**Background**

Security firms and site operators want to look round yards, car parks and plant rooms at night without sending a guard. They need a small four-wheel patrol vehicle, driven by radio, with a camera that pans and tilts and a light in front. Two people unload it from a car, and one drives it from a handset.

**Goals**

- Carry 10 kg on the deck at 0.8 m/s or more.
- Turn on the spot on any hard ground with that load.
- Climb a 20 degree slope, and stand on it without power.
- Patrol for 2 hours at an average draw of 100 W.
- Pan the camera 120 degrees to each side, and aim it from 20 degrees below the horizon to 80 above.
- Stop all motion from one button on the vehicle while the picture stays on.

**Constraints**

- Volume: 200 a year.
- Size: at most 550 mm long, 500 wide and 380 high, with everything fitted.
- Mass: at most 22 kg without payload.
- Ground clearance: at least 45 mm.
- Environment: outdoors in rain and puddle splash, not immersed.
- Jolts: the battery stays in place at 5 g, as when the vehicle rolls off a step.
- Radio: works with the operators' 2.4 GHz handsets and 5.8 GHz video receivers at 100 m in the open.
- Cost: parts and assembly under 2,500 euros. Processes and suppliers are open.

The designer's answer:

**What 29 kg asks of four wheels**

I plan for 19 kg of vehicle and 10 kg of payload. On 20 degrees the slope pulls with 29 × 9.81 × sin 20° = 97 N. With 85 mm wheels that is 97 × 0.085 / 4 = 2.1 N m each.

Turning on the spot is harder, because the tyres slide sideways. With the axles 250 mm apart, the wheels 370 mm apart and friction of 1, each wheel needs 284 × 125 / (4 × 185) = 48 N, or 4.1 N m. That sets the rated torque.

The tyres are pneumatics, 170 mm across. The lowest points, the belly screws' heads, then clear the ground by 54 mm. A 125 mm tyre would lower everything by 22 mm and miss the 45 mm asked.

**Skid steering, and a hull as wide as two drives**

Steered front wheels would scrub less. But a 170 x 50 tyre turned 30 degrees takes 128 mm of width, which leaves 244 mm for the hull within the 500 limit. Each drive reaches 140 mm inward from its mount, so opposite drives need 280 mm to lie in line. I fix the wheels and run the two sides at different speeds. The hull is 300 mm wide, with 11 mm between opposite brakes.

One motor per side with a chain would save two motors. It would need a gearbox of twice the torque, plus sprockets and a tensioner, and still two sealed shafts per side. Four alike drives win.

There is no suspension, so on rough ground two diagonal wheels may carry everything.

**Drives that hold without current**

Each wheel has a 24 V, 60 W brushed motor at 7,100 rpm and a 71:1 planetary gearbox. That gives 100 rpm and π × 0.17 × 100 / 60 = 0.89 m/s. Torque is 0.081 × 71 × 0.75 = 4.3 N m rated, with 10 N m for short peaks. A spring-applied brake of 0.06 N m on the motor holds 0.06 × 71 = 4.3 N m at the wheel.

The gearbox shouldn't carry the wheel. A double-row 3001 bearing sits in a turned aluminium housing outside the wall, and the wheel's middle is 27.5 mm beyond it. On two diagonal wheels each takes 142 N, and as much sideways at friction 1: 142 × 0.0275 + 142 × 0.085 = 16 N m. Over an effective spread of about 13 mm that is 1,200 N on a row, against a static rating of some 3,800 N for both rows, so about 1,900 N for one; this is an estimate still to be tested.

The 12 mm shaft is weakest where its keyseat starts: 14.9 N m over 132 mm³ gives 113 MPa in bending. That reverses with every turn of the wheel, and the keyseat's notch raises it. The gearbox's maker must name the steel, and the shaft's fatigue has to be worked out from it. At 10 N m the 4 mm key carries 1,670 N over 1.5 × 10 mm in the hub, 111 MPa, where the C45 steel hub yields at some 300.

The rims are two spun steel halves bolted round tyre and tube, so tyres change without levers.

**A folded and welded box**

Cost decides the hull's process. A casting die at an assumed 40,000 euros would put 200 euros on each of a year's vehicles. Laser-cut and folded DC01 needs no die. Floor, shell and two identical flat sides are welded and powder coated as one.

The sheet is 1.5 mm. The four pieces have about 0.30 m² of surface, so 3 mm would add 0.30 × 1.5 × 7.85 = 3.5 kg and break the 22 kg limit. Where the drives load the wall, 3 mm channels back it up.

The payload stands on the front deck, 121 mm long between hatch and guard. Taken as a plain strip between the walls, the deck sees 80 MPa when 98 N is spread across it.

**Battery below, electronics under the hatch**

Eight iron-phosphate cells give 25.6 V and 10 Ah. The pack measures 140 x 176 x 56 mm. The electronics fill the room under the hatch, so the pack can't come out that way, and lies on a belly plate that closes the floor. This keeps the mass low, between the motors. The price is twenty screws whenever the pack comes out: four in the hatch, to reach its plug, and sixteen in the plate.

The electronics hang on an aluminium shelf above it, with the board's sockets and fuses within reach of the hatch. Four motor channels at 7.5 A make 30 A, which sets the main fuse.

The stop button's contact feeds the drive relay, driver enable, brakes and the 6 V supply of pan and tilt, but not the video. Downhill the motors feed back an estimated 45 W. A 15 ohm resistor takes 30.6² / 15 = 62 W while switched on; its 50 W rating leaves little margin. It must become a 100 W one, and that is missed: such a housing is some 48 mm wide, and the shelf has 41 mm between the board and its front edge. The shelf has to grow forward, and the motor leads that come down there have to be laid anew.

A stuck switch would go on heating the closed hull, so a thermal switch on the shelf beside the resistor opens the stop button's circuit at 80 degrees C. Whether that is soon enough for the battery below is to be tested. A stuck switch heats with 25.6² / 15 = 44 W, no more than a 20 degree descent on a full battery, so a long descent may open the thermal switch too and close the brakes on the slope. How long a descent it allows is also to be tested. Cutting off the resistor alone would leave the motors unable to brake downhill on a full battery.

**A camera that turns on its own bearing**

Mounting the head on the pan servo's spline would be cheapest, but each jolt would go into the servo. A 128 mm turntable bearing carries the head, and the servo only turns it. A 7 mm pin on its horn runs in a radial slot 7.2 mm wide, so the two axes needn't line up exactly. At 24 mm radius the 0.2 mm play is 0.5 degrees.

A slip ring would allow endless pan. The brief asks for 120 degrees each way, so a loose cable loop and a 270 degree servo do it for less.

The tilting camera sits in a clear dome of 51 mm inside diameter. A standard servo takes 40 mm along its shaft and the camera 24, so they don't fit side by side. A small brushless motor in one cheek turns the camera directly. It gives 0.003 N m against an estimated 0.0005.

**Shop processes for the small pieces**

- Hub caps and the camera platform's flat pieces: laser-cut 5052 aluminium, anodised.
- Housings and hubs: turned.
- Cheeks, camera shell and foot: sintered PA12, since wire ways and pockets cost nothing extra there.
- Camera base: milled 6061, because it has to seal.
- Dome: injection-moulded polycarbonate, one of the few pieces that earn a tool.

**Keeping water out**

Hatch and belly plate close on 3 mm foam, squeezed to the 2 mm that steel spacers set. Panel parts, housings, hub caps and dome have O-rings, and each wheel shaft has a lip seal. Membranes even out the pressure in hull and dome.

**Leads**

Camera and servo leads share one deck plug, potted where they enter. The camera loop is 530 mm long where full pan takes about 460. A conduit guards the servo lead. The lamp's lead leaves through a gland in the nose and hangs free for some 50 mm behind the lamp. The aerials rise 24 mm above the guards.

**Order of assembly and service**

1. Weld and coat the hull; fit handles, panel parts and lamp.
2. Pass each gearmotor up through the 330 x 224 floor opening and bolt it to its housing through the wall.
3. Hang the shelf, close the floor with plate and battery, and plug in through the hatch, battery last.
4. Fit the wheels.
5. Build the camera tower on the hatch, screw the hatch down and pot the plug.

Opening the hatch later means lifting the tower with it.

**Check against the brief**

- Payload 10 kg: to be tested. A spread load's 80 MPa stays below DC01's least yield of 140 MPa; the test must include a load on small feet. With the lamp's lead in a conduit across the front deck, a wide load would need blocks under it, so the lead leaves through the nose. This puts its gland in the splash.
- Speed: met, 0.89 m/s.
- Turning on the spot: met up to friction 1 for turns of up to 3 s. Even wheel loads ask 4.1 of the rated 4.3 N m; if a load in front left all the work to the front wheels, they would need 8.2 of the 10 N m peak. Longer turns with such a load are to be tested. The tyres wear, and without wheel encoders the driver corrects the course.
- Slope: torque met with all four wheels loaded, 2.1 N m against 4.3 for driving and for holding. Tipping is to be tested: full braking gives 4 × 4.3 / 0.085 / 29 = 7 m/s², which may lift the rear wheels with a tall load in front. The deck must be marked with a greatest load height. That is missed until the height is set, by tests of full braking down the slope and of backing up it at the motors' 10 N m peak, which tips the vehicle the same way and harder. Weaker brakes are no way out, since with the load on two wheels holding takes 97 × 0.085 / 2 = 4.1 N m of each one's 4.3. That is close for an estimated mass, so holding on two wheels is to be tested too.
- Run time: met, 256 Wh / 100 W = 2.6 h.
- Pan: met by the servo's range, 135 degrees each way; the loose cable loop is to be tested at both ends, and a tall load must stand clear of it, since it hangs 33 mm over the front deck. Tilt: met without a tall load, 30 degrees down to 90 up; the line of sight clears the guard's corners down to 22 degrees, but a load more than about 60 mm high on the front deck blocks the view at 20. The 43 mm of height left would raise that to only about 100 mm, so the buyer must say whether taller loads may block it.
- Stop: met by the wiring for wheels and pan. The tilt has no brake, so whether the camera sinks without power is to be tested; if it does, it must be balanced about its tilt axis. The controller's firmware is still to be written.
- Size: met, 491 x 443 x 337 mm.
- Mass: met by estimate, 19 kg; the harness is to be weighed.
- Clearance: met, 54 mm.
- Rain: to be tested. The turntable and pan servo stand in the open, where a plain servo would let water in and plain steel balls would rust. So the servo is a waterproof one of the same size, and the turntable has stainless balls in anodised aluminium rings, at some extra cost. Stainless rings would add 0.3 kg at the top. The turntable isn't sealed, so grit can still reach the balls. The lamp's gland in the nose belongs in the same test.
- Battery at 5 g: upward not shown. The jolt alone puts 75 MPa in the strap, which may yield at 140, but the squeezed foam presses on it too, and that force has to be added. Other directions are to be tested.
- Radio at 100 m: to be tested. The bands match the operators' sets, but the buyer must still name the handsets' protocol and the receivers' video format, which settle the choice of both radios.
- Cost: not costed; parts and assembly have to be priced against the 2,500 euros before release. The folded hull, brushed motors, cable loop and bought drives serve it.

The model below has neither the 100 W resistor nor the load's height limit yet. It can't be released until both are put right.

design.py (build123d, millimetres) builds the pieces and their assembly, and ends with product, the parts list, where each made piece names the folder of its shop programs. Its other words: bodies: what moves as one, the first standing still; joins: how the copies of a body hold; joints: a tree, each at 0 in the pose drawn; loops: pins that close a linkage; couples: gears, screws, belts and cables; rolls: how it runs on the floor; cables: drawn only; order: each copy with the way it comes from, and how far; show: about six seconds of the product at work; along: threaded on before the wire is fixed; in_place: wound, tied or threaded where it sits; carries: the load of its use; yearly: how many are made in a year; spec: the ratings, loads, sizes and flows of such a product; drives: what moves each axis; tools: tool points with their payload; unit: two parts of one bought reducer or screw. Part 1 of 3:

FILE: design.py
"""Four-wheel skid-steer patrol chassis with a pan platform and a dome camera. x is forward, y left, z up."""
import math
from functools import cache

from build123d import *


# ---------------------------------------------------------------- hull
SHEET, BEND_R = 1.5, 1.5
HULL_L, HULL_W = 440, 300
FLOOR_Z, DECK_Z = 60, 173
BROW, CHIN = 42, 24  # the 45 degree facets above and below nose and tail
NOSE_X, SIDE_Y = HULL_L / 2, HULL_W / 2
DECK_X, FLOOR_X = NOSE_X - BROW, NOSE_X - CHIN
WALL_Y, INSIDE_Z = SIDE_Y - SHEET, FLOOR_Z + SHEET
SEAM = (NOSE_X - CHIN / 2, FLOOR_Z + CHIN / 2)  # shell and floor are butt-welded here
HULL_CORNERS = [(NOSE_X, FLOOR_Z + CHIN), (NOSE_X, DECK_Z - BROW), (DECK_X, DECK_Z)]
BREATHER_D, BREATHER_AT = 2.5, (10, 110)
DECK_HOLE_D, DECK_HOLES = 3, [(140, -131), (-165, -72)]
CLEAR = {2: 2.4, 3: 3.4, 4: 4.5, 5: 5.5, 6: 6.6}  # clearance holes
CLINCH = {3: (4.2, 6.3, 1.5), 4: (5.4, 7.9, 2), 6: (8.7, 11, 4)}  # clinch nuts: shank, body, height
BLIND = {4: (5.2, 11.2, 7.1), 6: (7.8, 14.3, 7.8)}  # closed clinch nuts: barrel, length, depth of thread
SEALING_RING, RING_T = {5: 7.5, 6: 12}, 1  # DIN 7603 A, under every screw that passes the hull
CORD, CORD_ROOM, PANEL_CORD, PANEL_ROOM = 1.5, 1.2, 1, 0.8  # all O-rings are squeezed by 20%

GUARD_X, GUARD_H, GUARD_WING = 177, 51.5, 61
GUARD_Y = SIDE_Y - 1 - GUARD_WING  # half the width of the middle face
GUARD_LIP, WING_LIP, LIP_GAP = 20, 15, 0.2  # the lips' mitres are welded shut and ground; they are drawn as bent
SILL, WINDOW, WING_WINDOW = 5, (98, 38), (43, 32)
LIP_HOLE_D, LIP_HOLE_Y, LIP_SLOT = 5, 65, (14, 3.5)

HATCH_X, HATCH_Z = -12, 192
HATCH, HATCH_T, HATCH_SKIRT = (132, 240), 2, 10  # its screws have button heads, since a countersink would pass the sheet
COAMING, CORNER_GAP = (126, 234), 0.2  # the corners of hatch and coaming are welded shut; they are drawn as bent
GASKET_FREE, GASKET_GAP, STOP_D = 3, 2, 8  # spacers set the gap, so that the screws clamp steel
COAMING_H = HATCH_Z - HATCH_T - GASKET_GAP - DECK_Z
HATCH_OPENING = (96, 212)  # in deck, coaming and gasket
HATCH_SCREWS = (108, 194)

BELLY, BELLY_T, FLOOR_OPENING = (372, 264), 2, (330, 224)  # the inside is built through the floor, which a plate on a gasket closes
BELLY_SCREWS, BELLY_PITCH = (352, 244), 75
BELLY_Z = FLOOR_Z - GASKET_GAP  # the plate's top

HANDLE_Z, HANDLE_H, HANDLE_PITCH = 159, 24, 120
HANDLE_OUTSIDE, HANDLE_INSIDE = [(71, 0), (68.5, 14), (55, 40)], [(49, 34), (54, 0)]

# ---------------------------------------------------------------- panel, plug and lamp
PANEL_X, PANEL_Z = NOSE_X - BROW / 2, DECK_Z - BROW / 2
PANEL = {"meter": (-102, 28), "stop": (-39, 22), "charge": (64, 24), "power": (120, 22)}  # place across the brow, thread
PANEL_PLAY = {"meter": 1, "stop": 0.3, "charge": 0.3, "power": 0.3}  # standard panel holes: 29, 22.3, 24.3, 22.3
AERIALS_AT, AERIAL_H, GLAND_THREAD = [(-120, 90), (-104, 122)], 76, 12  # two stub aerials that reach over the guards
PLUG_AT, PLUG_THREAD, PLUG_MOUTH, PLUG_RING, PLUG_SEAM = (-162, -131), 21, 22, (13, 29), 43  # SP21 panel socket
PLUG_BORE, PLUG_SHELL, PLUG_LEAD_X, SERVO_LEAD_D = 11, (40, 62), 2.5, 2.6  # the back shell's room, where the two leads stand side by side
PANEL_SEALS = {"Voltmeter": 30, "Switch": 22, "Charge socket": 24, "Deck socket": PLUG_THREAD, "Gland": GLAND_THREAD, "Camera socket": 8}  # bores of the O-rings under their flanges
GLAND_AT, GLAND_H = (40, 100), 14  # the lamp's lead leaves through the nose, behind the lamp, and keeps the deck clear
LAMP_L, LAMP_H, LAMP_LEDS, LAMP_FINS, LAMP_RIBS = 160, 35, 6, 16, 17
LAMP_X, LAMP_Z = 237, 115  # its pivot
LAMP_BACK, LAMP_RIM, LAMP_FRONT = 12, 24, 34  # from the pivot
LUG_W, BRACKET_T, BRACKET_H, BRACKET_L = 20, 2, 22, 24
CONDUIT_D, CONDUIT_ROOT, CONDUIT_BORE, CONDUIT_PITCH, CONDUIT_BEND = 12, 9.6, 8, 3.4, 32
TAPE_FROM, TAPE_RIBS, CLIP_H = (3, 10), 7, 9.5  # the tape leaves so many ribs bare at the far and the near end

# ---------------------------------------------------------------- wheels: z runs outward from the wheel's middle plane
WHEELBASE, TRACK, TYRE_R = 250, 370, 85
WHEELS = {  # x, side, angle of the rim, angle of the hub, twist of the valve
    "front right": (WHEELBASE / 2, -1, 41, 41, -50),
    "front left": (WHEELBASE / 2, 1, 41, 41, 0),  # the left valves point straight out, with room for a pump's chuck
    "rear right": (-WHEELBASE / 2, -1, -63, 27, 0),
    "rear left": (-WHEELBASE / 2, 1, -63, 27, 0),
}
SHOULDER_R, SHOULDER_W, BEAD_W, SIDEWALL_RING = 78, 23.5, 12, (57, 23.8)
LUGS, GROOVE_W, WHISKER_L, WHISKER_D = 32, 2.6, 9.5, 1.3
GROOVE = [(-1, 4.5), (1.4, 11), (-1, 17.5), (1.2, 25.5)]  # the zigzag between two lugs: round the tyre, across it
TUBE_R, TUBE_SECTION, TUBE_WALL = 58.5, 19.5, 1.2
RIM_T, RIM_BEND_R = 1.5, 3.5
RIM_LINE = [(16.1, 0), (38.7, 0), (39.2, 16), (49, 19.5)]  # the face that the tyre lies on
RIM_PCD, VALVE_Z, VALVE_D, VALVE_THREAD = 55, 8.3, 6.4, 7.7  # 8V1 thread
VALVE_REACH, VALVE_H, VALVE_BEND = 14, 28, 12
VALVE_HOLE = 8.5  # the valve's thread passes it, and the tube's rubber boss fills it
HUB_SPIGOT, HUB_FLANGE_D, HUB_FLANGE_T, HUB_BOSS = 32, 67, 6, 20
HUB_RECESS_D, HUB_RECESS_Z, HUB_NOSE_D = 16.5, -4, 17
CAP_SEAL = 16  # its O-ring keeps water out of the keyway, which passes under the shaft seal
CAP_PCD, PLATE_T = 24, 2

# ---------------------------------------------------------------- drives: z runs outward from the gearbox's face
RATIO, MOTOR_RPM, WHEEL_RATED, WHEEL_PEAK, PAYLOAD = 71, 7100, 4.3, 10, 10  # 0.081 N m at the motor, 75% through three stages
GEARBOX_D, GEARBOX_L, MOTOR_D, MOTOR_L = 45, 56, 42, 66  # motor of size 775
BRAKE_D, BRAKE_L = 26, 18  # spring-applied, 0.06 N m: 4.3 at the wheel, where 29 kg on 20 degrees ask 2.1
MOTOR_BACK, CARRIER = -GEARBOX_L - MOTOR_L, (-42, -12.5)  # the planet carrier floats, 0.5 along and 0.1 across, so that the wheel bearing alone locates the shaft
PILOT_D, DRIVE_PCD, SHAFT_D, SHAFT_PLAY, SHAFT_SHOULDER_D = 22, 37, 12, 0.01, 15
MOUNT_T, MOUNT_W, MOUNT_H, MOUNT_DEPTH = 3, 70, 56, 30
FACE_Y = WALL_Y - MOUNT_T
HOUSING_D, HOUSING_SPIGOT, HOUSING_END, HOUSING_SEAL, WALL_HOLE = 48, 26, 0.5, 45, 26.5
HOUSING_FOOT = MOUNT_T + SHEET
BEARING_D, BEARING_W, SEAL_W = 28, 12, 4  # double-row 3001-2RS, which takes the wheel's moment and side thrust; shaft seal 20 x 28 x 4
BEARING_SEAT, BEARING_Z = BEARING_D + 0.01, HOUSING_FOOT + 1.5  # H7
SNAP_RING, SNAP_GROOVE = (25.5, 29, 1.2), 1.3  # SB 28: bore, outside, thickness
SNAP_Z = BEARING_Z + BEARING_W
HOUSING_TOP = SNAP_Z + SNAP_GROOVE + 0.2 + SEAL_W
WHEEL_Z = TRACK / 2 - FACE_Y
HUB_END = SNAP_Z - WHEEL_Z  # in the wheel's frame
SHAFT_END = WHEEL_Z + HUB_RECESS_Z - 0.5
KEY_W, KEY_L, KEY_Z, KEYSEAT_X, KEYWAY_X = 4, 14, 27, 3.5, 7.8  # DIN 6885 A 4 x 4
TAB_PITCH, TAB_L = 31, 6

# ---------------------------------------------------------------- supply and electronics
BATTERY, PAD_T, PAD_PITCH = (140, 176, 56), 2, 80  # it lies on the belly plate, and comes out with it
BATTERY_Z = BELLY_Z + SHEET + PAD_T
TRAY_H, STRAP_W, STRAP_T, FOOT_Y, STUDS = 20, 44, 2, 105, (28, 199)
STRAP_H = BATTERY[2] + 2 * PAD_T + STRAP_T
HANGERS, HANGER_L, HANGER_AF = (111, 150), 40, 7  # the shelf hangs under the hatch, above the battery
SHELF, SHELF_T, SHELF_SKIRT, SHELF_X, SHELF_Z = (178, 214), 2, 10, 9, DECK_Z - SHEET - HANGER_L
BOARD, BOARD_T, BOARD_X, BOARD_LIFT = (116, 124), 1.6, -1, 6
BOARD_Z = SHELF_Z + BOARD_LIFT
BOARD_HOLES = [(-53, -57), (53, -57), (53, 57), (-53, 57), (17, -33), (18, 20), (-48, 0), (-8, 36)]
SOCKETS = {  # the middle of each socket on the power board; all of them, and the blade fuses, stand under the hatch
    "battery": (7, -24.6), "drive": (7, -43.6), "resistor": (28, -30), "meter": (30, -14), "stop": (30, -1), "charge": (15, 1), "power": (29, 16),
    "6 V": (28, 34), "12 V": (6, 55), "signal": (9, 44), "video": (-12, 55), "lamp": (30, 50), "thermal": (34, -46), "deck": (-40, 18), "receiver": (-48, -13),
    "front right": (8, 17), "front left": (8, 24), "rear right": (-2, 17), "rear left": (-2, 24),  # the brakes
}
XT60, XT60_PITCH, XT60_HOLE, XT60_H, MAIN_FUSE, FUSE_PEG = (15.7, 8.2), 7.2, 4.5, 16, (-14.5, -17), (2.4, 1.2)
XT30, XT30_PITCH, XT30_H = (10.2, 5.2), 5, 8
SADDLES, SADDLE_H = (160, 208), 22  # under the deck, for the motors' leads
UNITS_X, CONVERTER_Y, RESISTOR_Y = 76, (10, 72), -65  # on the shelf, ahead of the board
CONVERTER, CONVERTER_PITCH = (40, 30, 18), 49
RESISTOR, RESISTOR_HOLES, RESISTOR_LUGS = (50, 16, 16), (39.7, 21.4), 68
THERMAL, THERMAL_AT = (8, 20, 4), (63, -72)  # a thermal switch on the shelf, close beside the resistor
RADIO, RADIO_X, DRIVER_X, UNITS_Y = (26, 30, 12), -46, 3, 84  # on the shelf, on each side of the board
DRIVER, DRIVER_SCREWS, DRIVER_TOP = (66, 40, 22), (56, 24), 7
DRIVER_SOCKETS, DRIVER_POSTS, DRIVER_POST_Y = 34, 8, -14

# ---------------------------------------------------------------- pan platform
PAN_RANGE, TILT_RANGE = (-135, 135), (0, 120)  # the camera is drawn looking up; at 90 it looks ahead
PLATFORM_D, COLUMN_PCD, POST_AF = 128, 117, 5
LOWER_POST, UPPER_POST, CAMERA_POST, RACE_H = 32, 22, 10, 8
RACE_SPLIT, RACE_BORE, INNER_PCD, COVER_BORE, DISC_D = 106, 80, 91, 108, 103
SERVO_Z = HATCH_Z + LOWER_POST + PLATE_T  # the underside of the servo's lugs
RACE_Z = SERVO_Z + UPPER_POST
DISC_Z = RACE_Z + RACE_H
SERVO, SERVO_OFFSET, SERVO_HOLES = (20, 40), -10, (10, 49)  # standard servo
SERVO_BELOW, SERVO_BAND, SERVO_ABOVE, SERVO_LUG = 28, 20, 12.5, 2.5
SPLINE_D, SPLINE_TEETH, HORN_R, HORN_TOP = 5.9, 25, 24, 19
SPACER_D, SPACER_BORE, SPACER_H = 7, 3.2, DISC_Z + PLATE_T - SERVO_Z - HORN_TOP  # the spacer on the horn is a drive pin
PIN_SLOT = (11, SPACER_D + 0.2)  # it slides radially in the disc, so that the servo's axis may lie 1.5 off the turntable's
CAMERA_POSTS = (36, 30)

# ---------------------------------------------------------------- camera head
FOOT_Z, FOOT_H, FOOT_FLOOR, FOOT_D, FOOT_MOUTH = DISC_Z + PLATE_T + CAMERA_POST, 11, 3, 65, 36
FOOT_WINDOW = (7, 4)  # one on each side
BASE_Z, BASE_H, BASE_D, BASE_FLOOR, BASE_BLEND = FOOT_Z + FOOT_H, 10, 60, 2, 2.5
POCKET_D, POCKET_W, POCKET_R, YOKE_TAP = 46, 36, 6, 5
VENT_AT, DESICCANT_AT = (0, -17), (0, 16.5)  # a membrane evens the pressure in the dome, so that its seals draw no water
JACK_X, JACK_D, JACK_HOLE, JACK_FLANGE, JACK_NOSE = -9, PANEL_SEALS["Camera socket"], 8.2, 2, 9  # M8 socket in the base's floor
CABLE_D, CABLE_Z, JACK_LEG = 4.5, FOOT_Z - 4.5, 25  # the camera cable leaves its angled plug between the posts
CLAMP_X, CLAMP_W, CLAMP_SCREW_Y = 35, 7, 7.5  # and is clamped to the disc outside them
EAR_PCD, EAR_ANGLES, EAR_T, LUG_PCD, LUG_D = 66, (60, 120, 240, 300), 3, 62, 5.6
PILOT_HOLE, PILOT_DEPTH = 1.7, 7.5  # 2.2 mm tapping screws, with two diameters of full thread behind their points
DOME_Z, DOME_D, DOME_WALL, DOME_FLANGE, DOME_LEAN = BASE_Z + BASE_H, 54, 1.5, 1.5, 0.4
DOME_SEAL, DOME_GROOVE_W = 54, 2.1  # O-ring 54 x 1.5
TILT_RISE = 21
TILT_Z = DOME_Z + TILT_RISE
CHEEK_Y, CHEEK_T, CHEEK_D, STEM_W, STEM_SCREWS = 12.5, 9.5, 23, 15, 10
STEM_H = TILT_RISE - PLATE_T
WIRE_WAY, WIRE_WAY_OUT, SPIGOT_D = 2.4, 1.7, 4  # down each cheek
BORE_Y = CHEEK_Y + CHEEK_T / 2 + WIRE_WAY_OUT
YOKE_D, YOKE_SCREWS, GIMBAL_BOARD, GIMBAL_X = 50, 44, (18, 22, 1.2), 8
TILT_MOTOR_D, TILT_MOTOR_L, TILT_POCKET, TILT_SCREWS = 18.5, 8.6, 8.1, 12  # brushless outrunner, stator 15 x 3
TILT_SHAFT_D, TILT_FLAT, TILT_THREAD = 2, 0.3, 3.3
PEG_D, PEG_R, PEG_DEPTH, PEG_OVERRUN = 1.8, 9, 1.5, 5  # a peg in an arc groove ends the tilt 5 degrees past its range
PEG_ANGLE = 180 - TILT_RANGE[1] / 2  # from straight up toward the front
TRUNNION_D, TRUNNION_BORE, TRUNNION_L, TILT_BEARING_D, TILT_BEARING_W = 6, 2, 8, 13, 5  # a length of ground hollow shaft; bearing 686-2Z
GLUE_PLAY = 0.3  # the printed seats take bearing, trunnion and shaft with epoxy, which fills what the print strays
SHELL, SHELL_WALL, SHELL_SCREWS = (22, 24, 22), 1.5, [(-7.5, -7.5), (7.5, -7.5)]
SENSOR_Z, LENS_THREAD, LENS_D, LENS_TOP, GLASS_D, GLASS_Z = -5, 12, 14, 19, 9, 13
LENS_HEAD_Z, LENS_RING, MODULE_PLAY = 14, (15, 2), 0.2  # the lock ring keeps the focus, and draws the module up against the shell's front wall


# ================================================================ features that many pieces share
CUT = Mode.SUBTRACT


def rod(d, z0, z1, mode=Mode.ADD):
    with Locations((0, 0, (z0 + z1) / 2)):
        Cylinder(d / 2, abs(z1 - z0), mode=mode)


def slab(length, width, z0, z1, mode=Mode.ADD, r=0):
    with BuildSketch(Plane.XY.offset(z0)) as outline:
        RectangleRounded(length, width, r) if r else Rectangle(length, width)
    add(Solid.extrude(outline.sketch.face(), (0, 0, z1 - z0)), mode=mode)


def prism(across_flats, z0, z1, mode=Mode.ADD, sides=6):
    with BuildSketch(Plane.XY.offset(z0)) as outline:
        RegularPolygon(across_flats / 2, sides, major_radius=False)
    add(Solid.extrude(outline.sketch.face(), (0, 0, z1 - z0)), mode=mode)


def outline(points, plane=Plane.XZ):
    with BuildSketch(plane) as sketch:
        with BuildLine():
            Polyline(*points, close=True)
        make_face()
    return sketch.sketch


def beside(points, gap):
    """The polyline that runs gap to the left of points."""
    p = [complex(*q) for q in points]
    left = [1j * (b - a) / abs(b - a) for a, b in zip(p, p[1:])]
    moved = [q + gap * (a + b) / (1 + (a * b.conjugate()).real) for q, a, b in zip(p, left[:1] + left, left + left[-1:])]
    return [(q.real, q.imag) for q in moved]


def strip(points, plane=Plane.XZ, t=SHEET, r=BEND_R):
    """The section of a bent sheet that lies to the left of points."""
    with BuildSketch(plane) as sketch:
        with BuildLine():
            FilletPolyline(*beside(points, t / 2), radius=r + t / 2)
        trace(line_width=t)
    return sketch.sketch


def both_ends(half):
    return [*half, *[(-u, v) for u, v in reversed(half)]]


def corners(pitch):
    return GridLocations(*pitch, 2, 2)


def four(pcd, start=45):
    return PolarLocations(pcd / 2, 4, start)


def spline_teeth(z0, z1, play=0.0, mode=Mode.ADD):
    """The 25-tooth spline of a standard servo."""
    points = [Vector(SPLINE_D / 2 + play - 0.3 * (k % 2), 0).rotate(Axis.Z, 180 * k / SPLINE_TEETH) for k in range(2 * SPLINE_TEETH)]
    extrude(outline(points, Plane.XY.offset(z0)), z1 - z0, mode=mode)


def pan_shape(size, depth, t):
    """A sheet with its top at z = 0 and four skirts folded down; the long skirts close the corners."""
    length, width = size
    bend = 2 * t
    with BuildPart() as pan:
        extrude(strip(both_ends([(length / 2, -depth), (length / 2, 0)]), Plane.XZ, t, t), width / 2 - bend, both=True)
        extrude(strip(both_ends([(width / 2, -depth), (width / 2, 0)]), Plane.YZ, t, t), length / 2 - bend, both=True)
        with GridLocations(length - t, 0, 2, 1):
            slab(t, width, -depth, -bend - 0.5)
        with GridLocations(0, width - t, 1, 2):
            slab(length - 2 * (t + CORNER_GAP), t, -depth, -bend - 0.5)
    return pan.part


def brow(y):
    """The frame on the sloping face of the nose; z points out of the hull."""
    return Plane((PANEL_X, y, PANEL_Z), (1, 0, -1), (1, 0, 1)).location


# ================================================================ hull
def make_hull_shell():
    with BuildPart() as shell:
        extrude(strip(both_ends([SEAM, *HULL_CORNERS])), WALL_Y, both=True)
        with Locations((HATCH_X, 0, DECK_Z)):
            slab(*HATCH_OPENING, -SHEET, 0, CUT, r=4)
            with corners(HANGERS):
                rod(4, -SHEET, 0, CUT)  # for flush M4 studs, inside the coaming
        for d, places in ((PLUG_THREAD + 0.3, [PLUG_AT]), (GLAND_THREAD + 0.3, AERIALS_AT), (DECK_HOLE_D, DECK_HOLES)):
            with Locations(*places):
                rod(d, DECK_Z - SHEET, DECK_Z, CUT)
        for name, (y, thread) in PANEL.items():
            with Locations(brow(y)):
                rod(thread + PANEL_PLAY[name], -2 * SHEET, 1, CUT)
        with Locations(Location((NOSE_X, 0, LAMP_Z), (0, 90, 0))):
            rod(CLINCH[6][0], -SHEET, 0, CUT)
        with Locations(Location((NOSE_X, *GLAND_AT), (0, 90, 0))):
            rod(GLAND_THREAD + 0.3, -SHEET, 0, CUT)
    return shell.part


def belly_holes():
    length, width = BELLY_SCREWS
    return Locations(*GridLocations(length, width / 4, 2, 5).locations, *GridLocations(BELLY_PITCH, width, 3, 2).locations)


def make_hull_floor():
    with BuildPart() as floor:
        extrude(strip(both_ends([SEAM, (FLOOR_X, FLOOR_Z)])[::-1]), WALL_Y, both=True)
        slab(*FLOOR_OPENING, FLOOR_Z, INSIDE_Z, CUT, r=8)
        with belly_holes():
            rod(CLINCH[4][0], FLOOR_Z, INSIDE_Z, CUT)
    return floor.part


def make_belly_plate():
    with BuildPart() as plate:
        slab(*BELLY, -BELLY_T, 0, r=10)
        with belly_holes():
            rod(CLEAR[4], -BELLY_T, 0, CUT)
        with corners(STUDS):
            rod(5, -BELLY_T, 0, CUT)  # for flush M5 studs
    return plate.part


def make_belly_gasket():
    with BuildPart() as gasket:
        slab(BELLY[0] - 4, BELLY[1] - 4, 0, GASKET_FREE, r=8)
        slab(*FLOOR_OPENING, 0, GASKET_FREE, CUT, r=8)
        with belly_holes():
            rod(STOP_D, 0, GASKET_FREE, CUT)
    return gasket.part


def make_hull_side():
    with BuildPart() as side:
        with BuildSketch(Plane.XZ) as plate:
            Polygon(*both_ends([(FLOOR_X, FLOOR_Z), *HULL_CORNERS]), align=None)
            fillet(plate.vertices(), BEND_R + SHEET)
            with Locations((-WHEELBASE / 2, TYRE_R), (WHEELBASE / 2, TYRE_R)):
                Circle(WALL_HOLE / 2, mode=CUT)
                with four(DRIVE_PCD):
                    Circle(CLEAR[5] / 2, mode=CUT)
            with Locations((-HANDLE_PITCH / 2, HANDLE_Z), (HANDLE_PITCH / 2, HANDLE_Z)):
                Circle(CLEAR[6] / 2, mode=CUT)
            with Locations(BREATHER_AT):
                Circle(BREATHER_D / 2, mode=CUT)
        extrude(amount=SHEET / 2, both=True)
    return side.part


def make_motor_mount():  # a channel that stiffens the wall round a drive; it is bolted to the wall for welding
    foot = INSIDE_Z - TYRE_R
    top = foot + MOUNT_H
    with BuildPart() as mount:
        extrude(strip(both_ends([(MOUNT_W / 2, -MOUNT_DEPTH), (MOUNT_W / 2, MOUNT_T)]), Plane.YZ.offset(foot), MOUNT_T, MOUNT_T + 1), MOUNT_H)
        extrude(outline([(top, -MOUNT_DEPTH), (top, -MOUNT_DEPTH + 12), (top - 12, -MOUNT_DEPTH)]), MOUNT_W, both=True, mode=CUT)
        rod(WALL_HOLE, 0, MOUNT_T, CUT)
        with four(DRIVE_PCD):
            rod(CLEAR[5], 0, MOUNT_T, CUT)
    return mount.part


def make_guard():
    bend = BEND_R + SHEET
    slant = math.tan(math.radians(22.5))
    setback = bend * slant + LIP_GAP / 2
    wing = GUARD_WING * math.sqrt(2)
    plan = [(-GUARD_WING, -GUARD_Y - GUARD_WING), (0, -GUARD_Y), (0, GUARD_Y), (-GUARD_WING, GUARD_Y + GUARD_WING)]
    lip_section = strip([(0, GUARD_H - 2 * bend), (0, GUARD_H), (-GUARD_LIP, GUARD_H)])

    def mitre(corner, reach):
        """The lip's end, seen from above, where it meets its neighbour."""
        return [(1, corner - setback), (-bend, corner - setback), (-reach, corner - setback - (reach - bend) * slant)]

    with BuildPart() as middle_lip:
        extrude(lip_section, GUARD_Y, both=True)
        half = mitre(GUARD_Y, GUARD_LIP)
        extrude(outline([*half, *[(x, -y) for x, y in reversed(half)]], Plane.XY), GUARD_H, dir=(0, 0, 1), mode=Mode.INTERSECT)
        with Locations((-GUARD_LIP / 2 - 1, -LIP_HOLE_Y), (-GUARD_LIP / 2 - 1, LIP_HOLE_Y)):
            rod(LIP_HOLE_D, GUARD_H - SHEET, GUARD_H, CUT)
    with BuildPart() as wing_lip:
        extrude(lip_section, wing, both=True)
        extrude(outline([*mitre(0, WING_LIP), (-WING_LIP, -wing), (1, -wing)], Plane.XY), GUARD_H, dir=(0, 0, 1), mode=Mode.INTERSECT)
        fillet(wing_lip.edges().filter_by(Axis.Z).group_by(Axis.X)[0].sort_by(Axis.Y)[0], 2)
        with Locations((-WING_LIP / 2 - 2, -wing + LIP_SLOT[0])):
            slab(LIP_SLOT[1], LIP_SLOT[0], GUARD_H - SHEET, GUARD_H, CUT, r=LIP_SLOT[1] / 2 - 0.25)
    near_wing = Location((0, -GUARD_Y), -45)
    with BuildPart() as guard:
        extrude(strip(plan, Plane.XY), GUARD_H - bend, dir=(0, 0, 1))
        add(middle_lip.part)
        add(wing_lip.part.moved(near_wing))
        slab(4 * SHEET, WINDOW[0], SILL, SILL + WINDOW[1], CUT)
        with Locations(near_wing), Locations((0, -wing / 2)):
            slab(4 * SHEET, WING_WINDOW[0], SILL, SILL + WING_WINDOW[1], CUT)
        split(bisect_by=Plane.XZ)
        mirror(about=Plane.XZ)
    return guard.part


def make_coaming():
    with BuildPart() as coaming:
        add(pan_shape(COAMING, COAMING_H, SHEET))
        slab(*HATCH_OPENING, -SHEET, 0, CUT, r=4)
        with corners(HATCH_SCREWS):
            rod(CLINCH[4][0], -SHEET, 0, CUT)
    return coaming.part


def make_hatch_gasket():
    with BuildPart() as gasket:
        slab(COAMING[0] - 4, COAMING[1] - 4, 0, GASKET_FREE, r=4)
        slab(*HATCH_OPENING, 0, GASKET_FREE, CUT, r=4)
        with corners(HATCH_SCREWS):
            rod(STOP_D, 0, GASKET_FREE, CUT)
    return gasket.part


def make_hatch():
    with BuildPart() as hatch:
        add(pan_shape(HATCH, HATCH_SKIRT, HATCH_T))
        with corners(HATCH_SCREWS):
            rod(CLEAR[4], -HATCH_T, 0, CUT)
        with four(COLUMN_PCD, 0):
            rod(3, -HATCH_T, 0, CUT)  # for flush M3 studs
    return hatch.part


def make_handle():
    half = [*HANDLE_OUTSIDE, (0, HANDLE_OUTSIDE[-1][1]), (0, HANDLE_INSIDE[0][1]), *HANDLE_INSIDE]
    with BuildPart() as handle:
        extrude(outline(half), HANDLE_H / 2, both=True)
        mirror(about=Plane.YZ)
        fillet([e for e in handle.edges() if e.center().Z > 1], 1.2)
        with GridLocations(HANDLE_PITCH, 0, 2, 1):
            rod(6, 0, 12, CUT)
    return handle.part


# ================================================================ wheel
def make_rim(valve=False):
    with BuildPart() as rim:
        revolve(strip(RIM_LINE, t=RIM_T, r=RIM_BEND_R), Axis.Z)
        with four(RIM_PCD):
            rod(CLEAR[6], 0, RIM_T, CUT)
        if valve:
            with Locations(Location((RIM_LINE[1][0], 0, VALVE_Z), (0, 90, 0))):
                rod(VALVE_HOLE, -4, 4, CUT)
    return rim.part


def make_outer_rim():
    return make_rim(valve=True)


def make_inner_rim():
    return make_rim()


def make_tyre():
    (r0, _), (r1, w1), edge = RIM_LINE[1:]
    toe = (r0 + (r1 - r0) * BEAD_W / w1, BEAD_W)
    with BuildSketch(Plane.XZ) as section:
        with BuildLine():
            FilletPolyline(toe, (r1, w1), edge, radius=RIM_BEND_R)
            ThreePointArc(edge, (59, 24.5), (68, SHOULDER_W))
            Line((68, SHOULDER_W), (SHOULDER_R, SHOULDER_W))
            ThreePointArc((SHOULDER_R, SHOULDER_W), (82.9, 12.5), (TYRE_R - 0.4, 0.5))
            Polyline((TYRE_R - 0.4, 0.5), (TYRE_R, 0.3), (TYRE_R, 0), (TUBE_R, 0), (TUBE_R, BEAD_W), toe)
        make_face()
        with Locations(SIDEWALL_RING):
            Circle(1)
        with Locations((TUBE_R, 0)):
            Circle(TUBE_SECTION, mode=CUT)
        mirror(about=Plane.XZ)
    with BuildPart() as groove:
        extrude(outline(beside(GROOVE, GROOVE_W / 2) + beside(GROOVE, -GROOVE_W / 2)[::-1], Plane.YZ.offset(TYRE_R + 1)), 16, dir=(-1, 0, 0))
        split(bisect_by=Plane((TYRE_R - 2.2, 0, GROOVE[0][1]), z_dir=(1, 0, 0.42)))
    with BuildPart() as flute:
        with Locations((SHOULDER_R - 7, 0)):
            slab(7, 1.6, SHOULDER_W - 0.7, SHOULDER_W + 2)
    with BuildPart() as whisker:
        with Locations((SHOULDER_R - 1.2, 0)):
            rod(WHISKER_D, SHOULDER_W - 1, SHOULDER_W + WHISKER_L)
    pitch = 360 / LUGS

    def round_both_sides(feature, *shares):
        return [feature.moved(Rot(flip, 0, 0) * Rot(0, 0, pitch * (k + share + 0.25))) for flip in (0, 180) for k in range(LUGS) for share in shares]

    with BuildPart() as tyre:
        revolve(section.sketch, Axis.Z)
        add(round_both_sides(groove.part, 0) + round_both_sides(flute.part, 0.33, 0.67), mode=CUT)
        add(round_both_sides(whisker.part, 0.28, 0.72))
    return tyre.part


def make_inner_tube():
    with BuildPart() as tube:
        Torus(TUBE_R, TUBE_SECTION - 0.1)
        with Locations(Location((0, 0, VALVE_Z), (0, 90, 0))):
            rod(VALVE_HOLE - 0.3, RIM_LINE[1][0] - RIM_T - 0.5, 45)
        Torus(TUBE_R, TUBE_SECTION - TUBE_WALL, mode=CUT)
        with Locations(Location((0, 0, VALVE_Z), (0, 90, 0))):
            rod(VALVE_D, RIM_LINE[1][0] - RIM_T - 0.5, 46, CUT)
    return tube.part


def make_valve():
    reach, height, thread = VALVE_REACH, VALVE_H, 11
    with BuildPart() as valve:
        with BuildLine(Plane.XZ):
            FilletPolyline((3, 0), (-reach, 0), (-reach, height), radius=VALVE_BEND)
        with BuildSketch(Plane.YZ.offset(3)):
            Circle(VALVE_D / 2)
            Circle(1.5, mode=CUT)
        sweep()
        with Locations((-reach, 0)):
            rod(VALVE_THREAD, height - thread, height)
            rod(4.5, height - thread, height, CUT)
    return valve.part


def cap_holes():
    return PolarLocations(CAP_PCD / 2, 2, 90)


def make_hub():
    back = -RIM_T - HUB_FLANGE_T
    with BuildPart() as hub:
        rod(HUB_FLANGE_D, back, -RIM_T)
        rod(HUB_SPIGOT, -RIM_T, RIM_T)
        rod(HUB_BOSS, HUB_END + 0.5, back)
        rod(HUB_NOSE_D, HUB_END, HUB_END + 0.5)
        rod(SHAFT_D, HUB_END, RIM_T, CUT)
        rod(HUB_RECESS_D, HUB_RECESS_Z, RIM_T, CUT)
        rod(CAP_SEAL + 2 * CORD, RIM_T - CORD_ROOM, RIM_T, CUT)
        lead_ins = ((HUB_SPIGOT, RIM_T), (HUB_BOSS, HUB_END + 0.5), (HUB_FLANGE_D, back), (HUB_FLANGE_D, -RIM_T), (SHAFT_D, HUB_END))
        chamfer([e for d, z in lead_ins for e in circles(hub, d, z)], 0.5)
        with Locations((KEYWAY_X / 2, 0)):
            slab(KEYWAY_X, KEY_W, HUB_END, HUB_RECESS_Z, CUT)
        with four(RIM_PCD):
            rod(6, back, -RIM_T, CUT)
        with cap_holes():
            rod(3, back, RIM_T, CUT)
    return hub.part


def circles(builder, d, z):
    """The round edges of that diameter at that height."""
    return [e for e in builder.edges().filter_by(GeomType.CIRCLE) if abs(2 * e.radius - d) < 1e-3 and abs(e.arc_center.Z - z) < 1e-3]


def make_hub_cap():
    with BuildPart() as cap:
        rod(HUB_SPIGOT, 0, PLATE_T)
        with cap_holes():
            rod(CLEAR[3], 0, PLATE_T, CUT)
    return cap.part


# ================================================================ drive
def make_bearing_housing():
    seal_z = HOUSING_FOOT + CORD_ROOM
    with BuildPart() as housing:
        rod(HOUSING_D, seal_z, HOUSING_TOP)
        rod(HOUSING_SEAL, HOUSING_FOOT, seal_z)  # the O-ring's seat
        rod(HOUSING_SPIGOT, HOUSING_END, HOUSING_FOOT)
        rod(PILOT_D, 0, BEARING_Z, CUT)
        rod(BEARING_SEAT, BEARING_Z, HOUSING_TOP, CUT)
        rod(SNAP_RING[1], SNAP_Z, SNAP_Z + SNAP_GROOVE, CUT)
        lead_ins = ((HOUSING_D, HOUSING_TOP), (BEARING_SEAT, HOUSING_TOP), (HOUSING_SPIGOT, HOUSING_END), (PILOT_D, HOUSING_END))
        chamfer([e for d, z in lead_ins for e in circles(housing, d, z)], 0.5)
        with four(DRIVE_PCD):
            rod(CLEAR[5], HOUSING_FOOT, HOUSING_TOP, CUT)
    return housing.part


def make_snap_ring():
    with BuildPart() as ring:
        add(make_ring(*SNAP_RING))
        with Locations((BEARING_D / 2, 0)):
            slab(8, 5, 0, SNAP_RING[2], CUT)
    return ring.part


def make_gearbox():
    with BuildPart() as gearbox:
        rod(GEARBOX_D, -10, 0)
        rod(GEARBOX_D - 1, -GEARBOX_L + 8, -10)  # the ring gear between two end plates
        rod(GEARBOX_D, -GEARBOX_L, -GEARBOX_L + 8)
        rod(PILOT_D - 0.04, 0, 3)
        chamfer(circles(gearbox, PILOT_D - 0.04, 3), 0.5)
        rod(36, -GEARBOX_L + 4, -12, CUT)
        rod(SHAFT_SHOULDER_D + 0.2, -GEARBOX_L, 3, CUT)
        with four(DRIVE_PCD):
            rod(5, -9, 0, CUT)
    return gearbox.part


def make_gearbox_output():
    with BuildPart() as output:
        rod(34, *CARRIER)
        rod(SHAFT_SHOULDER_D, CARRIER[1], BEARING_Z)
        rod(SHAFT_D - SHAFT_PLAY, BEARING_Z, SHAFT_END)
        chamfer(circles(output, SHAFT_D - SHAFT_PLAY, SHAFT_END), 0.5)
        rod(10, CARRIER[0], CARRIER[0] + 8, CUT)
        rod(5, SHAFT_END - 12, SHAFT_END, CUT)
        with BuildSketch(Plane((KEYSEAT_X, 0, KEY_Z), (0, 0, 1), (1, 0, 0))):
            SlotOverall(KEY_L, KEY_W)
        extrude(amount=KEY_W, mode=CUT)
    return output.part


def make_motor():
    back = MOTOR_BACK
    with BuildPart() as motor:
        rod(MOTOR_D, back, -GEARBOX_L)
        rod(MOTOR_D + 2.5, back + 22, back + 54)  # flux ring
        rod(30, back + 2, -GEARBOX_L - 3, CUT)
        rod(5.06, back, -GEARBOX_L, CUT)
        with GridLocations(0, TAB_PITCH, 1, 2):
            slab(5, 1, back - TAB_L, back)
        with PolarLocations(MOTOR_D / 2, 4, 45):
            slab(16, 9, back + 7, back + 12, CUT)  # cooling slots
    return motor.part


def make_motor_brake():
    with BuildPart() as brake:
        rod(BRAKE_D, MOTOR_BACK - BRAKE_L, MOTOR_BACK)
        chamfer(circles(brake, BRAKE_D, MOTOR_BACK - BRAKE_L), 1)
        rod(5.06, MOTOR_BACK - BRAKE_L + 3, MOTOR_BACK, CUT)
    return brake.part


def make_motor_rotor():
    back = MOTOR_BACK
    with BuildPart() as rotor:
        rod(5, back - BRAKE_L + 4, -GEARBOX_L + 5)
        rod(12, back + 2.2, back + 15)  # commutator
        rod(29, back + 20, back + 56)  # armature
        rod(9, -GEARBOX_L + 5, CARRIER[0] + 7)  # sun pinion
        rod(9, -GEARBOX_L - 7, -GEARBOX_L - 3.2)
    return rotor.part


def make_key():
    with BuildPart() as key:
        with BuildSketch(Plane((0, 0, 0), (0, 0, 1), (1, 0, 0))):
            SlotOverall(KEY_L, KEY_W)
        extrude(amount=KEY_W)
    return key.part


def make_shaft_seal():
    inner, outer = HUB_BOSS / 2, BEARING_D / 2 + 0.05  # its rubber coat is oversize
    with BuildPart() as seal:
        revolve(outline([(outer, 0), (outer, SEAL_W), (inner, SEAL_W), (inner, 1), (inner + 1, 1), (inner + 1.4, SEAL_W - 1), (outer - 1, SEAL_W - 1), (outer - 1, 0)]), Axis.Z)
    return seal.part


# ================================================================ supply and electronics
def make_battery():
    with BuildPart() as battery:
        slab(BATTERY[0], BATTERY[1], 0, BATTERY[2], r=6)
        fillet(battery.edges().group_by(Axis.Z)[-1], 3)
    return battery.part


def make_battery_plug():
    with BuildPart() as plug:
        slab(*XT60, 0, XT60_H, r=2)
        slab(XT60[0] - 2, XT60[1] - 2, XT60_H - 8, XT60_H, CUT, r=1)
        with GridLocations(XT60_PITCH, 0, 2, 1):
            rod(XT60_HOLE - 0.3, -3, 0)
    return plug.part


def make_cable_end(size):
    """The half of an XT connector that hangs on the lead; its nose is a push fit."""
    with BuildPart() as body:
        slab(*size, 0, 8, r=2)
        slab(size[0] - 1.96, size[1] - 1.96, -6.5, 0, r=1.02)
    return body.part


def make_battery_socket():
    return make_cable_end(XT60)


def make_motor_plug():
    return make_cable_end(XT30)


def make_wire_saddle():
    with BuildPart() as saddle:
        slab(16, 16, 0, 1.5, r=2)
        slab(4, 16, 0, SADDLE_H)
        slab(4, 13, 1.5, SADDLE_H - 1.5, CUT)
        slab(4, 1, 1.5, SADDLE_H, CUT)
    return saddle.part


def make_battery_tray():
    x = BATTERY[0] / 2 + 0.5 + SHEET
    with BuildPart() as tray:
        extrude(strip(both_ends([(x, TRAY_H), (x, 0)])[::-1]), FOOT_Y, both=True)
        with corners(STUDS):
            rod(CLEAR[5], 0, SHEET, CUT)
    return tray.part


def make_battery_pad():
    with BuildPart() as pad:
        slab(STRAP_W, BATTERY[1] - 16, 0, GASKET_FREE, r=3)
    return pad.part


def make_battery_strap():
    y = BATTERY[1] / 2 + 0.5 + STRAP_T
    with BuildPart() as strap:
        extrude(strip(both_ends([(FOOT_Y, STRAP_T), (y, STRAP_T), (y, STRAP_H)]), Plane.YZ, STRAP_T, STRAP_T), STRAP_W / 2, both=True)
        with corners(STUDS):
            rod(CLEAR[5], 0, STRAP_T, CUT)
    return strap.part


def converter_holes():
    return Locations(*[(UNITS_X, y + s * CONVERTER_PITCH / 2) for y in CONVERTER_Y for s in (-1, 1)])


def resistor_holes():
    return Locations(*[(UNITS_X - s * RESISTOR_HOLES[1] / 2, RESISTOR_Y + s * RESISTOR_HOLES[0] / 2) for s in (-1, 1)])


def driver_holes():
    return Locations(*[Pos(DRIVER_X, side * UNITS_Y) * spot for side in (-1, 1) for spot in corners(DRIVER_SCREWS).locations])


def make_shelf():
    with BuildPart() as shelf:
        with Locations((SHELF_X, 0)):
            add(pan_shape(SHELF, SHELF_SKIRT, SHELF_T))
        with Locations((HATCH_X, 0)), corners(HANGERS):
            rod(CLEAR[4], -SHELF_T, 0, CUT)
        with Locations((BOARD_X, 0)), Locations(*BOARD_HOLES):
            rod(4.2, -SHELF_T, 0, CUT)
        with Locations(*converter_holes().locations, *resistor_holes().locations):
            rod(CLINCH[3][0], -SHELF_T, 0, CUT)
        with driver_holes():
            rod(CLEAR[3], -SHELF_T, 0, CUT)
    return shelf.part


def make_power_board():
    with BuildPart() as board:
        slab(*BOARD, 0, BOARD_T)
        with Locations(*BOARD_HOLES):
            rod(3.2, 0, BOARD_T, CUT)
        with Locations((MAIN_FUSE[0], MAIN_FUSE[1] + FUSE_PEG[1])):
            rod(FUSE_PEG[0], 0, BOARD_T, CUT)
        with Locations(SOCKETS["battery"]), GridLocations(0, XT60_PITCH, 1, 2):
            rod(XT60_HOLE, 0, BOARD_T, CUT)
    return board.part


def make_driver_sink():
    length, width, height = DRIVER
    with BuildPart() as sink:
        slab(length, width, 0, height)
        slab(length - 20, width, 3, height, CUT)
        with GridLocations(length - 8, 6, 2, 6):
            slab(8, 3.6, 8.5, height, CUT)
        with corners(DRIVER_SCREWS):
            rod(3, 0, 7, CUT)
    return sink.part


def make_driver_board():
    with BuildPart() as board:
        slab(DRIVER[0] - 21, DRIVER[1] - 2, 3, DRIVER_TOP)
        with GridLocations(DRIVER_SOCKETS, 0, 2, 1):  # an XT30 socket for each motor
            slab(XT30[1], XT30[0], DRIVER_TOP, DRIVER_TOP + XT30_H, r=2)
            slab(XT30[1] - 2, XT30[0] - 2, DRIVER_TOP + 1, DRIVER_TOP + XT30_H, CUT, r=1)
        with Locations((0, DRIVER_POST_Y)), GridLocations(DRIVER_POSTS, 0, 2, 1):  # solder posts of the supply lead
            rod(5, DRIVER_TOP, DRIVER_TOP + 3)
        with Locations((0, 13)), GridLocations(12, 0, 2, 1):
            rod(10, DRIVER_TOP, DRIVER[2])
        slab(12, 5, DRIVER_TOP, DRIVER_TOP + 6)  # signal socket
    return board.part


def make_converter():
    length, width, height = CONVERTER
    with BuildPart() as converter:
        slab(length, width, 0, height, r=2)
        slab(CONVERTER_PITCH + 8, 10, 0, 2, r=3)
        with GridLocations(0, 4.5, 1, 6):
            slab(length, 2.5, height - 4, height, CUT)
        with GridLocations(CONVERTER_PITCH, 0, 2, 1):
            rod(CLEAR[3], 0, 2, CUT)
    return converter.part


def make_brake_resistor():
    length, width, height = RESISTOR
    with BuildPart() as resistor:
        slab(length, width, 0, height)
        with GridLocations(0, 4, 1, 3):
            slab(length, 2, height - 2, height, CUT)
        with Locations(*[(s * RESISTOR_HOLES[0] / 2, s * RESISTOR_HOLES[1] / 2) for s in (-1, 1)]):
            slab(10, 7.6, 0, 2)
            rod(CLEAR[3], 0, 2, CUT)
        with Locations(Location((0, 0, height / 2), (0, 90, 0))):
            rod(3, -RESISTOR_LUGS / 2, RESISTOR_LUGS / 2)
    return resistor.part


def make_thermal_switch():
    with BuildPart() as switch:
        slab(THERMAL[0], THERMAL[1], 0, THERMAL[2], r=1)
    return switch.part


def make_radio():
    with BuildPart() as radio:
        slab(RADIO[0], RADIO[1], 0, RADIO[2], r=2)
        chamfer(radio.edges().group_by(Axis.Z)[-1], 1)
    return radio.part


def make_aerial():
    with BuildPart() as aerial:
        revolve(outline([(0, 0), (9, 0), (9, 8), (6, 14), (4, AERIAL_H), (0, AERIAL_H)]), Axis.Z)
        fillet(circles(aerial, 8, AERIAL_H), 3)
        rod(GLAND_THREAD, -10, 0)
        seal_groove("Gland")
    return aerial.part


# ================================================================ panel parts, plug and lamp
def seal_groove(name):
    add(make_ring(PANEL_SEALS[name], PANEL_SEALS[name] + 2.4 * PANEL_CORD, PANEL_ROOM), mode=CUT)


def make_voltmeter():
    with BuildPart() as meter:
        rod(37, 0, 3)
        fillet(circles(meter, 37, 3), 2)
        rod(29, 2.4, 3, CUT)
        slab(20, 12, 2.1, 3, CUT)  # display
        rod(PANEL["meter"][1], -22, 0)
        seal_groove("Voltmeter")
    return meter.part


def make_stop_switch():
    with BuildPart() as switch:
        rod(28, 0, 2.5)
        chamfer(circles(switch, 28, 2.5), 1)
        rod(PANEL["stop"][1], -16, 0)
        rod(18, -34, -16)
        rod(12, -8, 2.5, CUT)
        seal_groove("Switch")
    return switch.part


def make_stop_button():
    with BuildPart() as button:
        with BuildSketch(Plane.XZ):
            with BuildLine():
                Polyline((0, 19), (0, -4), (6, -4), (6, 3.5), (13, 3.5), (13, 10), (16.5, 12), (16.5, 14.5))
                ThreePointArc((16.5, 14.5), (9, 17.8), (0, 19))
            make_face()
        revolve(axis=Axis.Z)
    return button.part


def make_charge_socket():
    with BuildPart() as socket:
        rod(30, 0, 3)
        rod(26, 3, 7)
        rod(PANEL["charge"][1], -16, 16)
        rod(17, 6, 16, CUT)
        seal_groove("Charge socket")
    return socket.part


def make_socket_cap():
    with BuildPart() as cap:
        rod(28, 9, 13)
        prism(28.5, 13, 20, sides=8)
        rod(22, 20, 21)
        rod(5, 21, 23)
        rod(PANEL["charge"][1], 9, 16, CUT)
    return cap.part


def make_power_switch():
    with BuildPart() as switch:
        rod(25, 0, 2)
        chamfer(circles(switch, 25, 2), 1)
        rod(PANEL["power"][1], -14, 0)
        rod(17, -30, -14)
        seal_groove("Switch")
        with BuildSketch(Plane.XY.offset(1)):
            Circle(10.5)
            Circle(8, mode=CUT)
        extrude(amount=1, mode=CUT)
    return switch.part


def make_deck_socket():
    with BuildPart() as socket:
        rod(30, 0, 3)
        fillet(circles(socket, 30, 3), 1)
        rod(24, 3, PLUG_MOUTH)
        rod(PLUG_THREAD, -14, 0)
        rod(17, PLUG_MOUTH - 10, PLUG_MOUTH, CUT)
        seal_groove("Deck socket")
    return socket.part


def make_plug_body():
    with BuildPart() as body:
        rod(17, PLUG_MOUTH - 9, PLUG_MOUTH)
        rod(24, PLUG_MOUTH, 52)
        rod(20, 52, 62)
        rod(PLUG_BORE, *PLUG_SHELL, CUT)
        with Locations((0, 0, PLUG_SEAM)):
            add(make_ring(23, 24, 0.6), mode=CUT)  # the seam between insert and back shell
    return body.part


def make_plug_potting():  # seals and grips the two leads, since the plug's gland closes on one round cable only
    with BuildPart() as potting:
        rod(PLUG_BORE, *PLUG_SHELL)
        for x, d in ((-PLUG_LEAD_X, CABLE_D), (PLUG_LEAD_X, SERVO_LEAD_D)):
            with Locations((x, 0)):
                rod(d, *PLUG_SHELL, CUT)
    return potting.part


def make_plug_ring():
    with BuildPart() as ring:
        rod(29, *PLUG_RING)
        chamfer(ring.edges().filter_by(GeomType.CIRCLE), 1)
        rod(24, *PLUG_RING, CUT)
        with PolarLocations(16.3, 8):
            rod(5, *PLUG_RING, CUT)
    return ring.part


def make_plug_nut():
    with BuildPart() as nut:
        rod(27, 52, 69)
        fillet(circles(nut, 27, 69), 3)
        rod(20, 52, 62, CUT)
        rod(11, 62, 69, CUT)
        with PolarLocations(16, 6):
            rod(8, 60, 69, CUT)
    return nut.part


def make_lamp_gland():
    with BuildPart() as gland:
        rod(GLAND_THREAD, -9, 0)
        prism(16, 0, 4)
        rod(14, 4, GLAND_H)
        fillet(circles(gland, 14, GLAND_H), 2)
        rod(3, -9, GLAND_H, CUT)  # seals and grips the lamp's lead
        seal_groove("Gland")
    return gland.part


def make_conduit(way):
    """Corrugated conduit along the corners of way, wound with tape near both ends."""
    with BuildLine() as line:
        FilletPolyline(*way, radius=CONDUIT_BEND)
    path = Wire(line.edges())
    ribs = int((path.length - 2) / CONDUIT_PITCH) + 1
    stations = [1 - (1 + k * CONDUIT_PITCH) / path.length for k in range(ribs)]
    tapes = [stations[TAPE_FROM[0]:][:TAPE_RIBS], stations[:-TAPE_FROM[1]][-TAPE_RIBS:]]
    with BuildPart() as rib:
        rod(CONDUIT_D, -0.9, 0.9)
    with BuildPart() as conduit:
        for d, stretch in ((CONDUIT_ROOT, path), *[(CONDUIT_D + 0.2, path.trim(tape[-1], tape[0])) for tape in tapes]):
            with BuildSketch(Plane(stretch @ 0, z_dir=stretch % 0)):
                Circle(d / 2)
            sweep(path=stretch)
        add([rib.part.moved(Plane(path @ s, z_dir=path % s).location) for s in stations if not any(s in tape for tape in tapes)])
        with BuildSketch(Plane(path @ 0, z_dir=path % 0)):
            Circle(CONDUIT_BORE / 2)
        sweep(path=path, mode=CUT)
    return conduit.part

def make_conduit_clip():
    with BuildPart() as clip:
        slab(12, 16, 0, 1.5, r=2)
        slab(7, 4, 0, CLIP_H)
        with Locations(Location((0, 0, CLIP_H), (0, 90, 0))):
            rod(CONDUIT_D + 2.4, -3.5, 3.5)
            rod(CONDUIT_D, -3.5, 3.5, CUT)
        slab(7, CONDUIT_D - 2.5, CLIP_H, CLIP_H + CONDUIT_D, CUT)
    return clip.part


def make_lamp_bracket():
    y = LUG_W / 2 + BRACKET_T
    with BuildPart() as bracket:
        extrude(strip([(BRACKET_L, y), (0, y), (0, -y), (BRACKET_L, -y)], Plane.XY, BRACKET_T, BRACKET_T), BRACKET_H / 2, both=True)
        fillet(bracket.edges().filter_by(Axis.Y).group_by(Axis.X)[-1], 6)
        with Locations(Rot(0, 90, 0)):
            rod(CLEAR[6], 0, BRACKET_T, CUT)
        with Locations(Location((LAMP_X - NOSE_X, 0, 0), (90, 0, 0))):
            rod(CLEAR[5], -y, y, CUT)
    return bracket.part


def make_lamp_body():
    """z runs forward from the pivot, x along the lamp."""
    with BuildPart() as lamp:
        slab(LAMP_L, LAMP_H, LAMP_RIM, LAMP_FRONT, r=5)
        slab(LAMP_L - 6, LAMP_H - 14, LAMP_BACK + 5, LAMP_RIM, r=4)
        with BuildSketch(Plane.YZ) as fin:
            Polygon(*both_ends([(LAMP_H / 2 - 2, LAMP_BACK), (LAMP_H / 2 - 0.5, LAMP_RIM + 0.5)]), align=None)
            fillet(fin.vertices().group_by(Axis.Y)[0], 4)
            with Locations((0, LAMP_BACK - 9.5)):
                Circle(11, mode=CUT)
        blade = extrude(fin.sketch, 1.3, both=True, mode=Mode.PRIVATE)
        with GridLocations((LAMP_L - 8) / (LAMP_FINS - 1), 0, LAMP_FINS, 1):
            add(blade)
        with GridLocations(LAMP_L - 5, LAMP_RIBS, 2, 2):  # two ribs on each end
            slab(2, 1, LAMP_BACK + 6, LAMP_RIM)
        slab(LUG_W, 14, 0, LAMP_BACK + 5)
        with Locations(Rot(0, 90, 0)):
            rod(14, -LUG_W / 2, LUG_W / 2)
            rod(CLEAR[5], -LUG_W / 2, LUG_W / 2, CUT)
        slab(LAMP_L - 6, LAMP_H - 6, LAMP_RIM + 1, LAMP_FRONT, CUT, r=3)
        chamfer(lamp.faces().sort_by(Axis.Z)[-1].outer_wire().edges(), 0.8)
    return lamp.part


def make_lamp_reflector():
    pitch = (LAMP_L - 16) / LAMP_LEDS
    with BuildPart() as cup:
        with BuildSketch(Plane.XY.offset(LAMP_RIM + 2)):
            Rectangle(7, 7)
        with BuildSketch(Plane.XY.offset(LAMP_FRONT - 2)):
            Rectangle(pitch - 1, LAMP_H - 14)
        loft()
    with BuildPart() as reflector:
        slab(LAMP_L - 6, LAMP_H - 6, LAMP_RIM + 1, LAMP_FRONT - 2, r=3)
        with GridLocations(pitch, 0, LAMP_LEDS, 1):
            add(cup.part, mode=CUT)
            rod(5, LAMP_RIM + 2, LAMP_RIM + 4)
    return reflector.part


def make_lamp_lens():
    with BuildPart() as lens:
        slab(LAMP_L - 6, LAMP_H - 6, LAMP_FRONT - 2, LAMP_FRONT - 0.5, r=3)
    return lens.part


# ================================================================ pan platform
def make_servo_plate():
    with BuildPart() as plate:
        rod(PLATFORM_D, -PLATE_T, 0)
        with four(COLUMN_PCD, 0):
            rod(CLEAR[3], -PLATE_T, 0, CUT)
        with Locations((0, SERVO_OFFSET)):
            slab(SERVO[0] + 0.6, SERVO[1] + 0.6, -PLATE_T, 0, CUT)
            with corners(SERVO_HOLES):
                rod(CLEAR[3], -PLATE_T, 0, CUT)
    return plate.part


def make_servo_case():
    with BuildPart() as case:
        with Locations((0, SERVO_OFFSET)):
            slab(*SERVO, -SERVO_BAND, 0, r=1.5)
    return case.part


def make_servo_bottom():
    with BuildPart() as bottom:
        with Locations((0, SERVO_OFFSET)):
            slab(*SERVO, -SERVO_BELOW, -SERVO_BAND, r=1.5)
        fillet(bottom.edges().group_by(Axis.Z)[0], 1.2)
    return bottom.part


def make_servo_top():
    with BuildPart() as top:
        with Locations((0, SERVO_OFFSET)):
            slab(*SERVO, 0, SERVO_ABOVE - 2, r=1.5)
            slab(SERVO[0] - 1, SERVO_HOLES[1] + 6, 0, SERVO_LUG, r=1.5)
            with corners(SERVO_HOLES):
                rod(CLEAR[3], 0, SERVO_LUG, CUT)
        rod(SERVO[0] - 2, SERVO_ABOVE - 2, SERVO_ABOVE)
        rod(SPLINE_D + 0.2, 2, SERVO_ABOVE, CUT)
    return top.part


def make_servo_output():
    with BuildPart() as output:
        rod(SPLINE_D + 0.1, 2.1, SERVO_ABOVE + 0.5)
        spline_teeth(SERVO_ABOVE + 0.5, HORN_TOP - 2)
        rod(3, HORN_TOP - 9, HORN_TOP, CUT)
    return output.part


def make_servo_horn():
    with BuildPart() as horn:
        with BuildSketch(Plane.XY.offset(HORN_TOP - 4)):
            with Locations((0, HORN_R / 2)):
                SlotCenterToCenter(HORN_R, 10, rotation=90)
        extrude(amount=4)
        rod(9, SERVO_ABOVE + 1, HORN_TOP)
        spline_teeth(SERVO_ABOVE + 1, HORN_TOP - 2, 0.02, CUT)
        rod(CLEAR[3], HORN_TOP - 2, HORN_TOP, CUT)
        with Locations((0, HORN_R)):
            rod(3, HORN_TOP - 4, HORN_TOP, CUT)
    return horn.part


def make_horn_spacer():
    with BuildPart() as spacer:
        rod(SPACER_D, 0, SPACER_H)
        chamfer(spacer.edges().filter_by(GeomType.CIRCLE), 0.3)
        rod(SPACER_BORE, 0, SPACER_H, CUT)
    return spacer.part


def make_outer_race():
    with BuildPart() as race:
        rod(PLATFORM_D, 0, RACE_H)
        rod(RACE_SPLIT + 1, 0, RACE_H, CUT)
        with Locations((0, 0, RACE_H / 2)):
            Torus(RACE_SPLIT / 2, 2.05, mode=CUT)
        with four(COLUMN_PCD, 0):
            rod(CLEAR[3], 0, RACE_H, CUT)
    return race.part


def make_inner_race():
    with BuildPart() as race:
        rod(RACE_SPLIT - 1, 0, RACE_H)
        rod(RACE_BORE, 0, RACE_H, CUT)
        with Locations((0, 0, RACE_H / 2)):
            Torus(RACE_SPLIT / 2, 2)  # the ring of balls
        with four(INNER_PCD, 0):
            rod(CLEAR[3], 0, RACE_H, CUT)
    return race.part


def make_turntable_cover():
    with BuildPart() as cover:
        rod(PLATFORM_D, 0, PLATE_T)
        rod(COVER_BORE, 0, PLATE_T, CUT)
        with four(COLUMN_PCD, 0):
            rod(CLEAR[3], 0, PLATE_T, CUT)
    return cover.part


def make_pan_disc():
    with BuildPart() as disc:
        rod(DISC_D, 0, PLATE_T)
        with Locations(*four(INNER_PCD, 0).locations, *corners(CAMERA_POSTS).locations):
            rod(CLEAR[3], 0, PLATE_T, CUT)
        with Locations((CLAMP_X, CLAMP_SCREW_Y)):
            rod(CLINCH[3][0], 0, PLATE_T, CUT)
        with BuildSketch(), Locations((0, HORN_R)):
            SlotOverall(*PIN_SLOT, rotation=90)
        extrude(amount=PLATE_T, mode=CUT)
    return disc.part
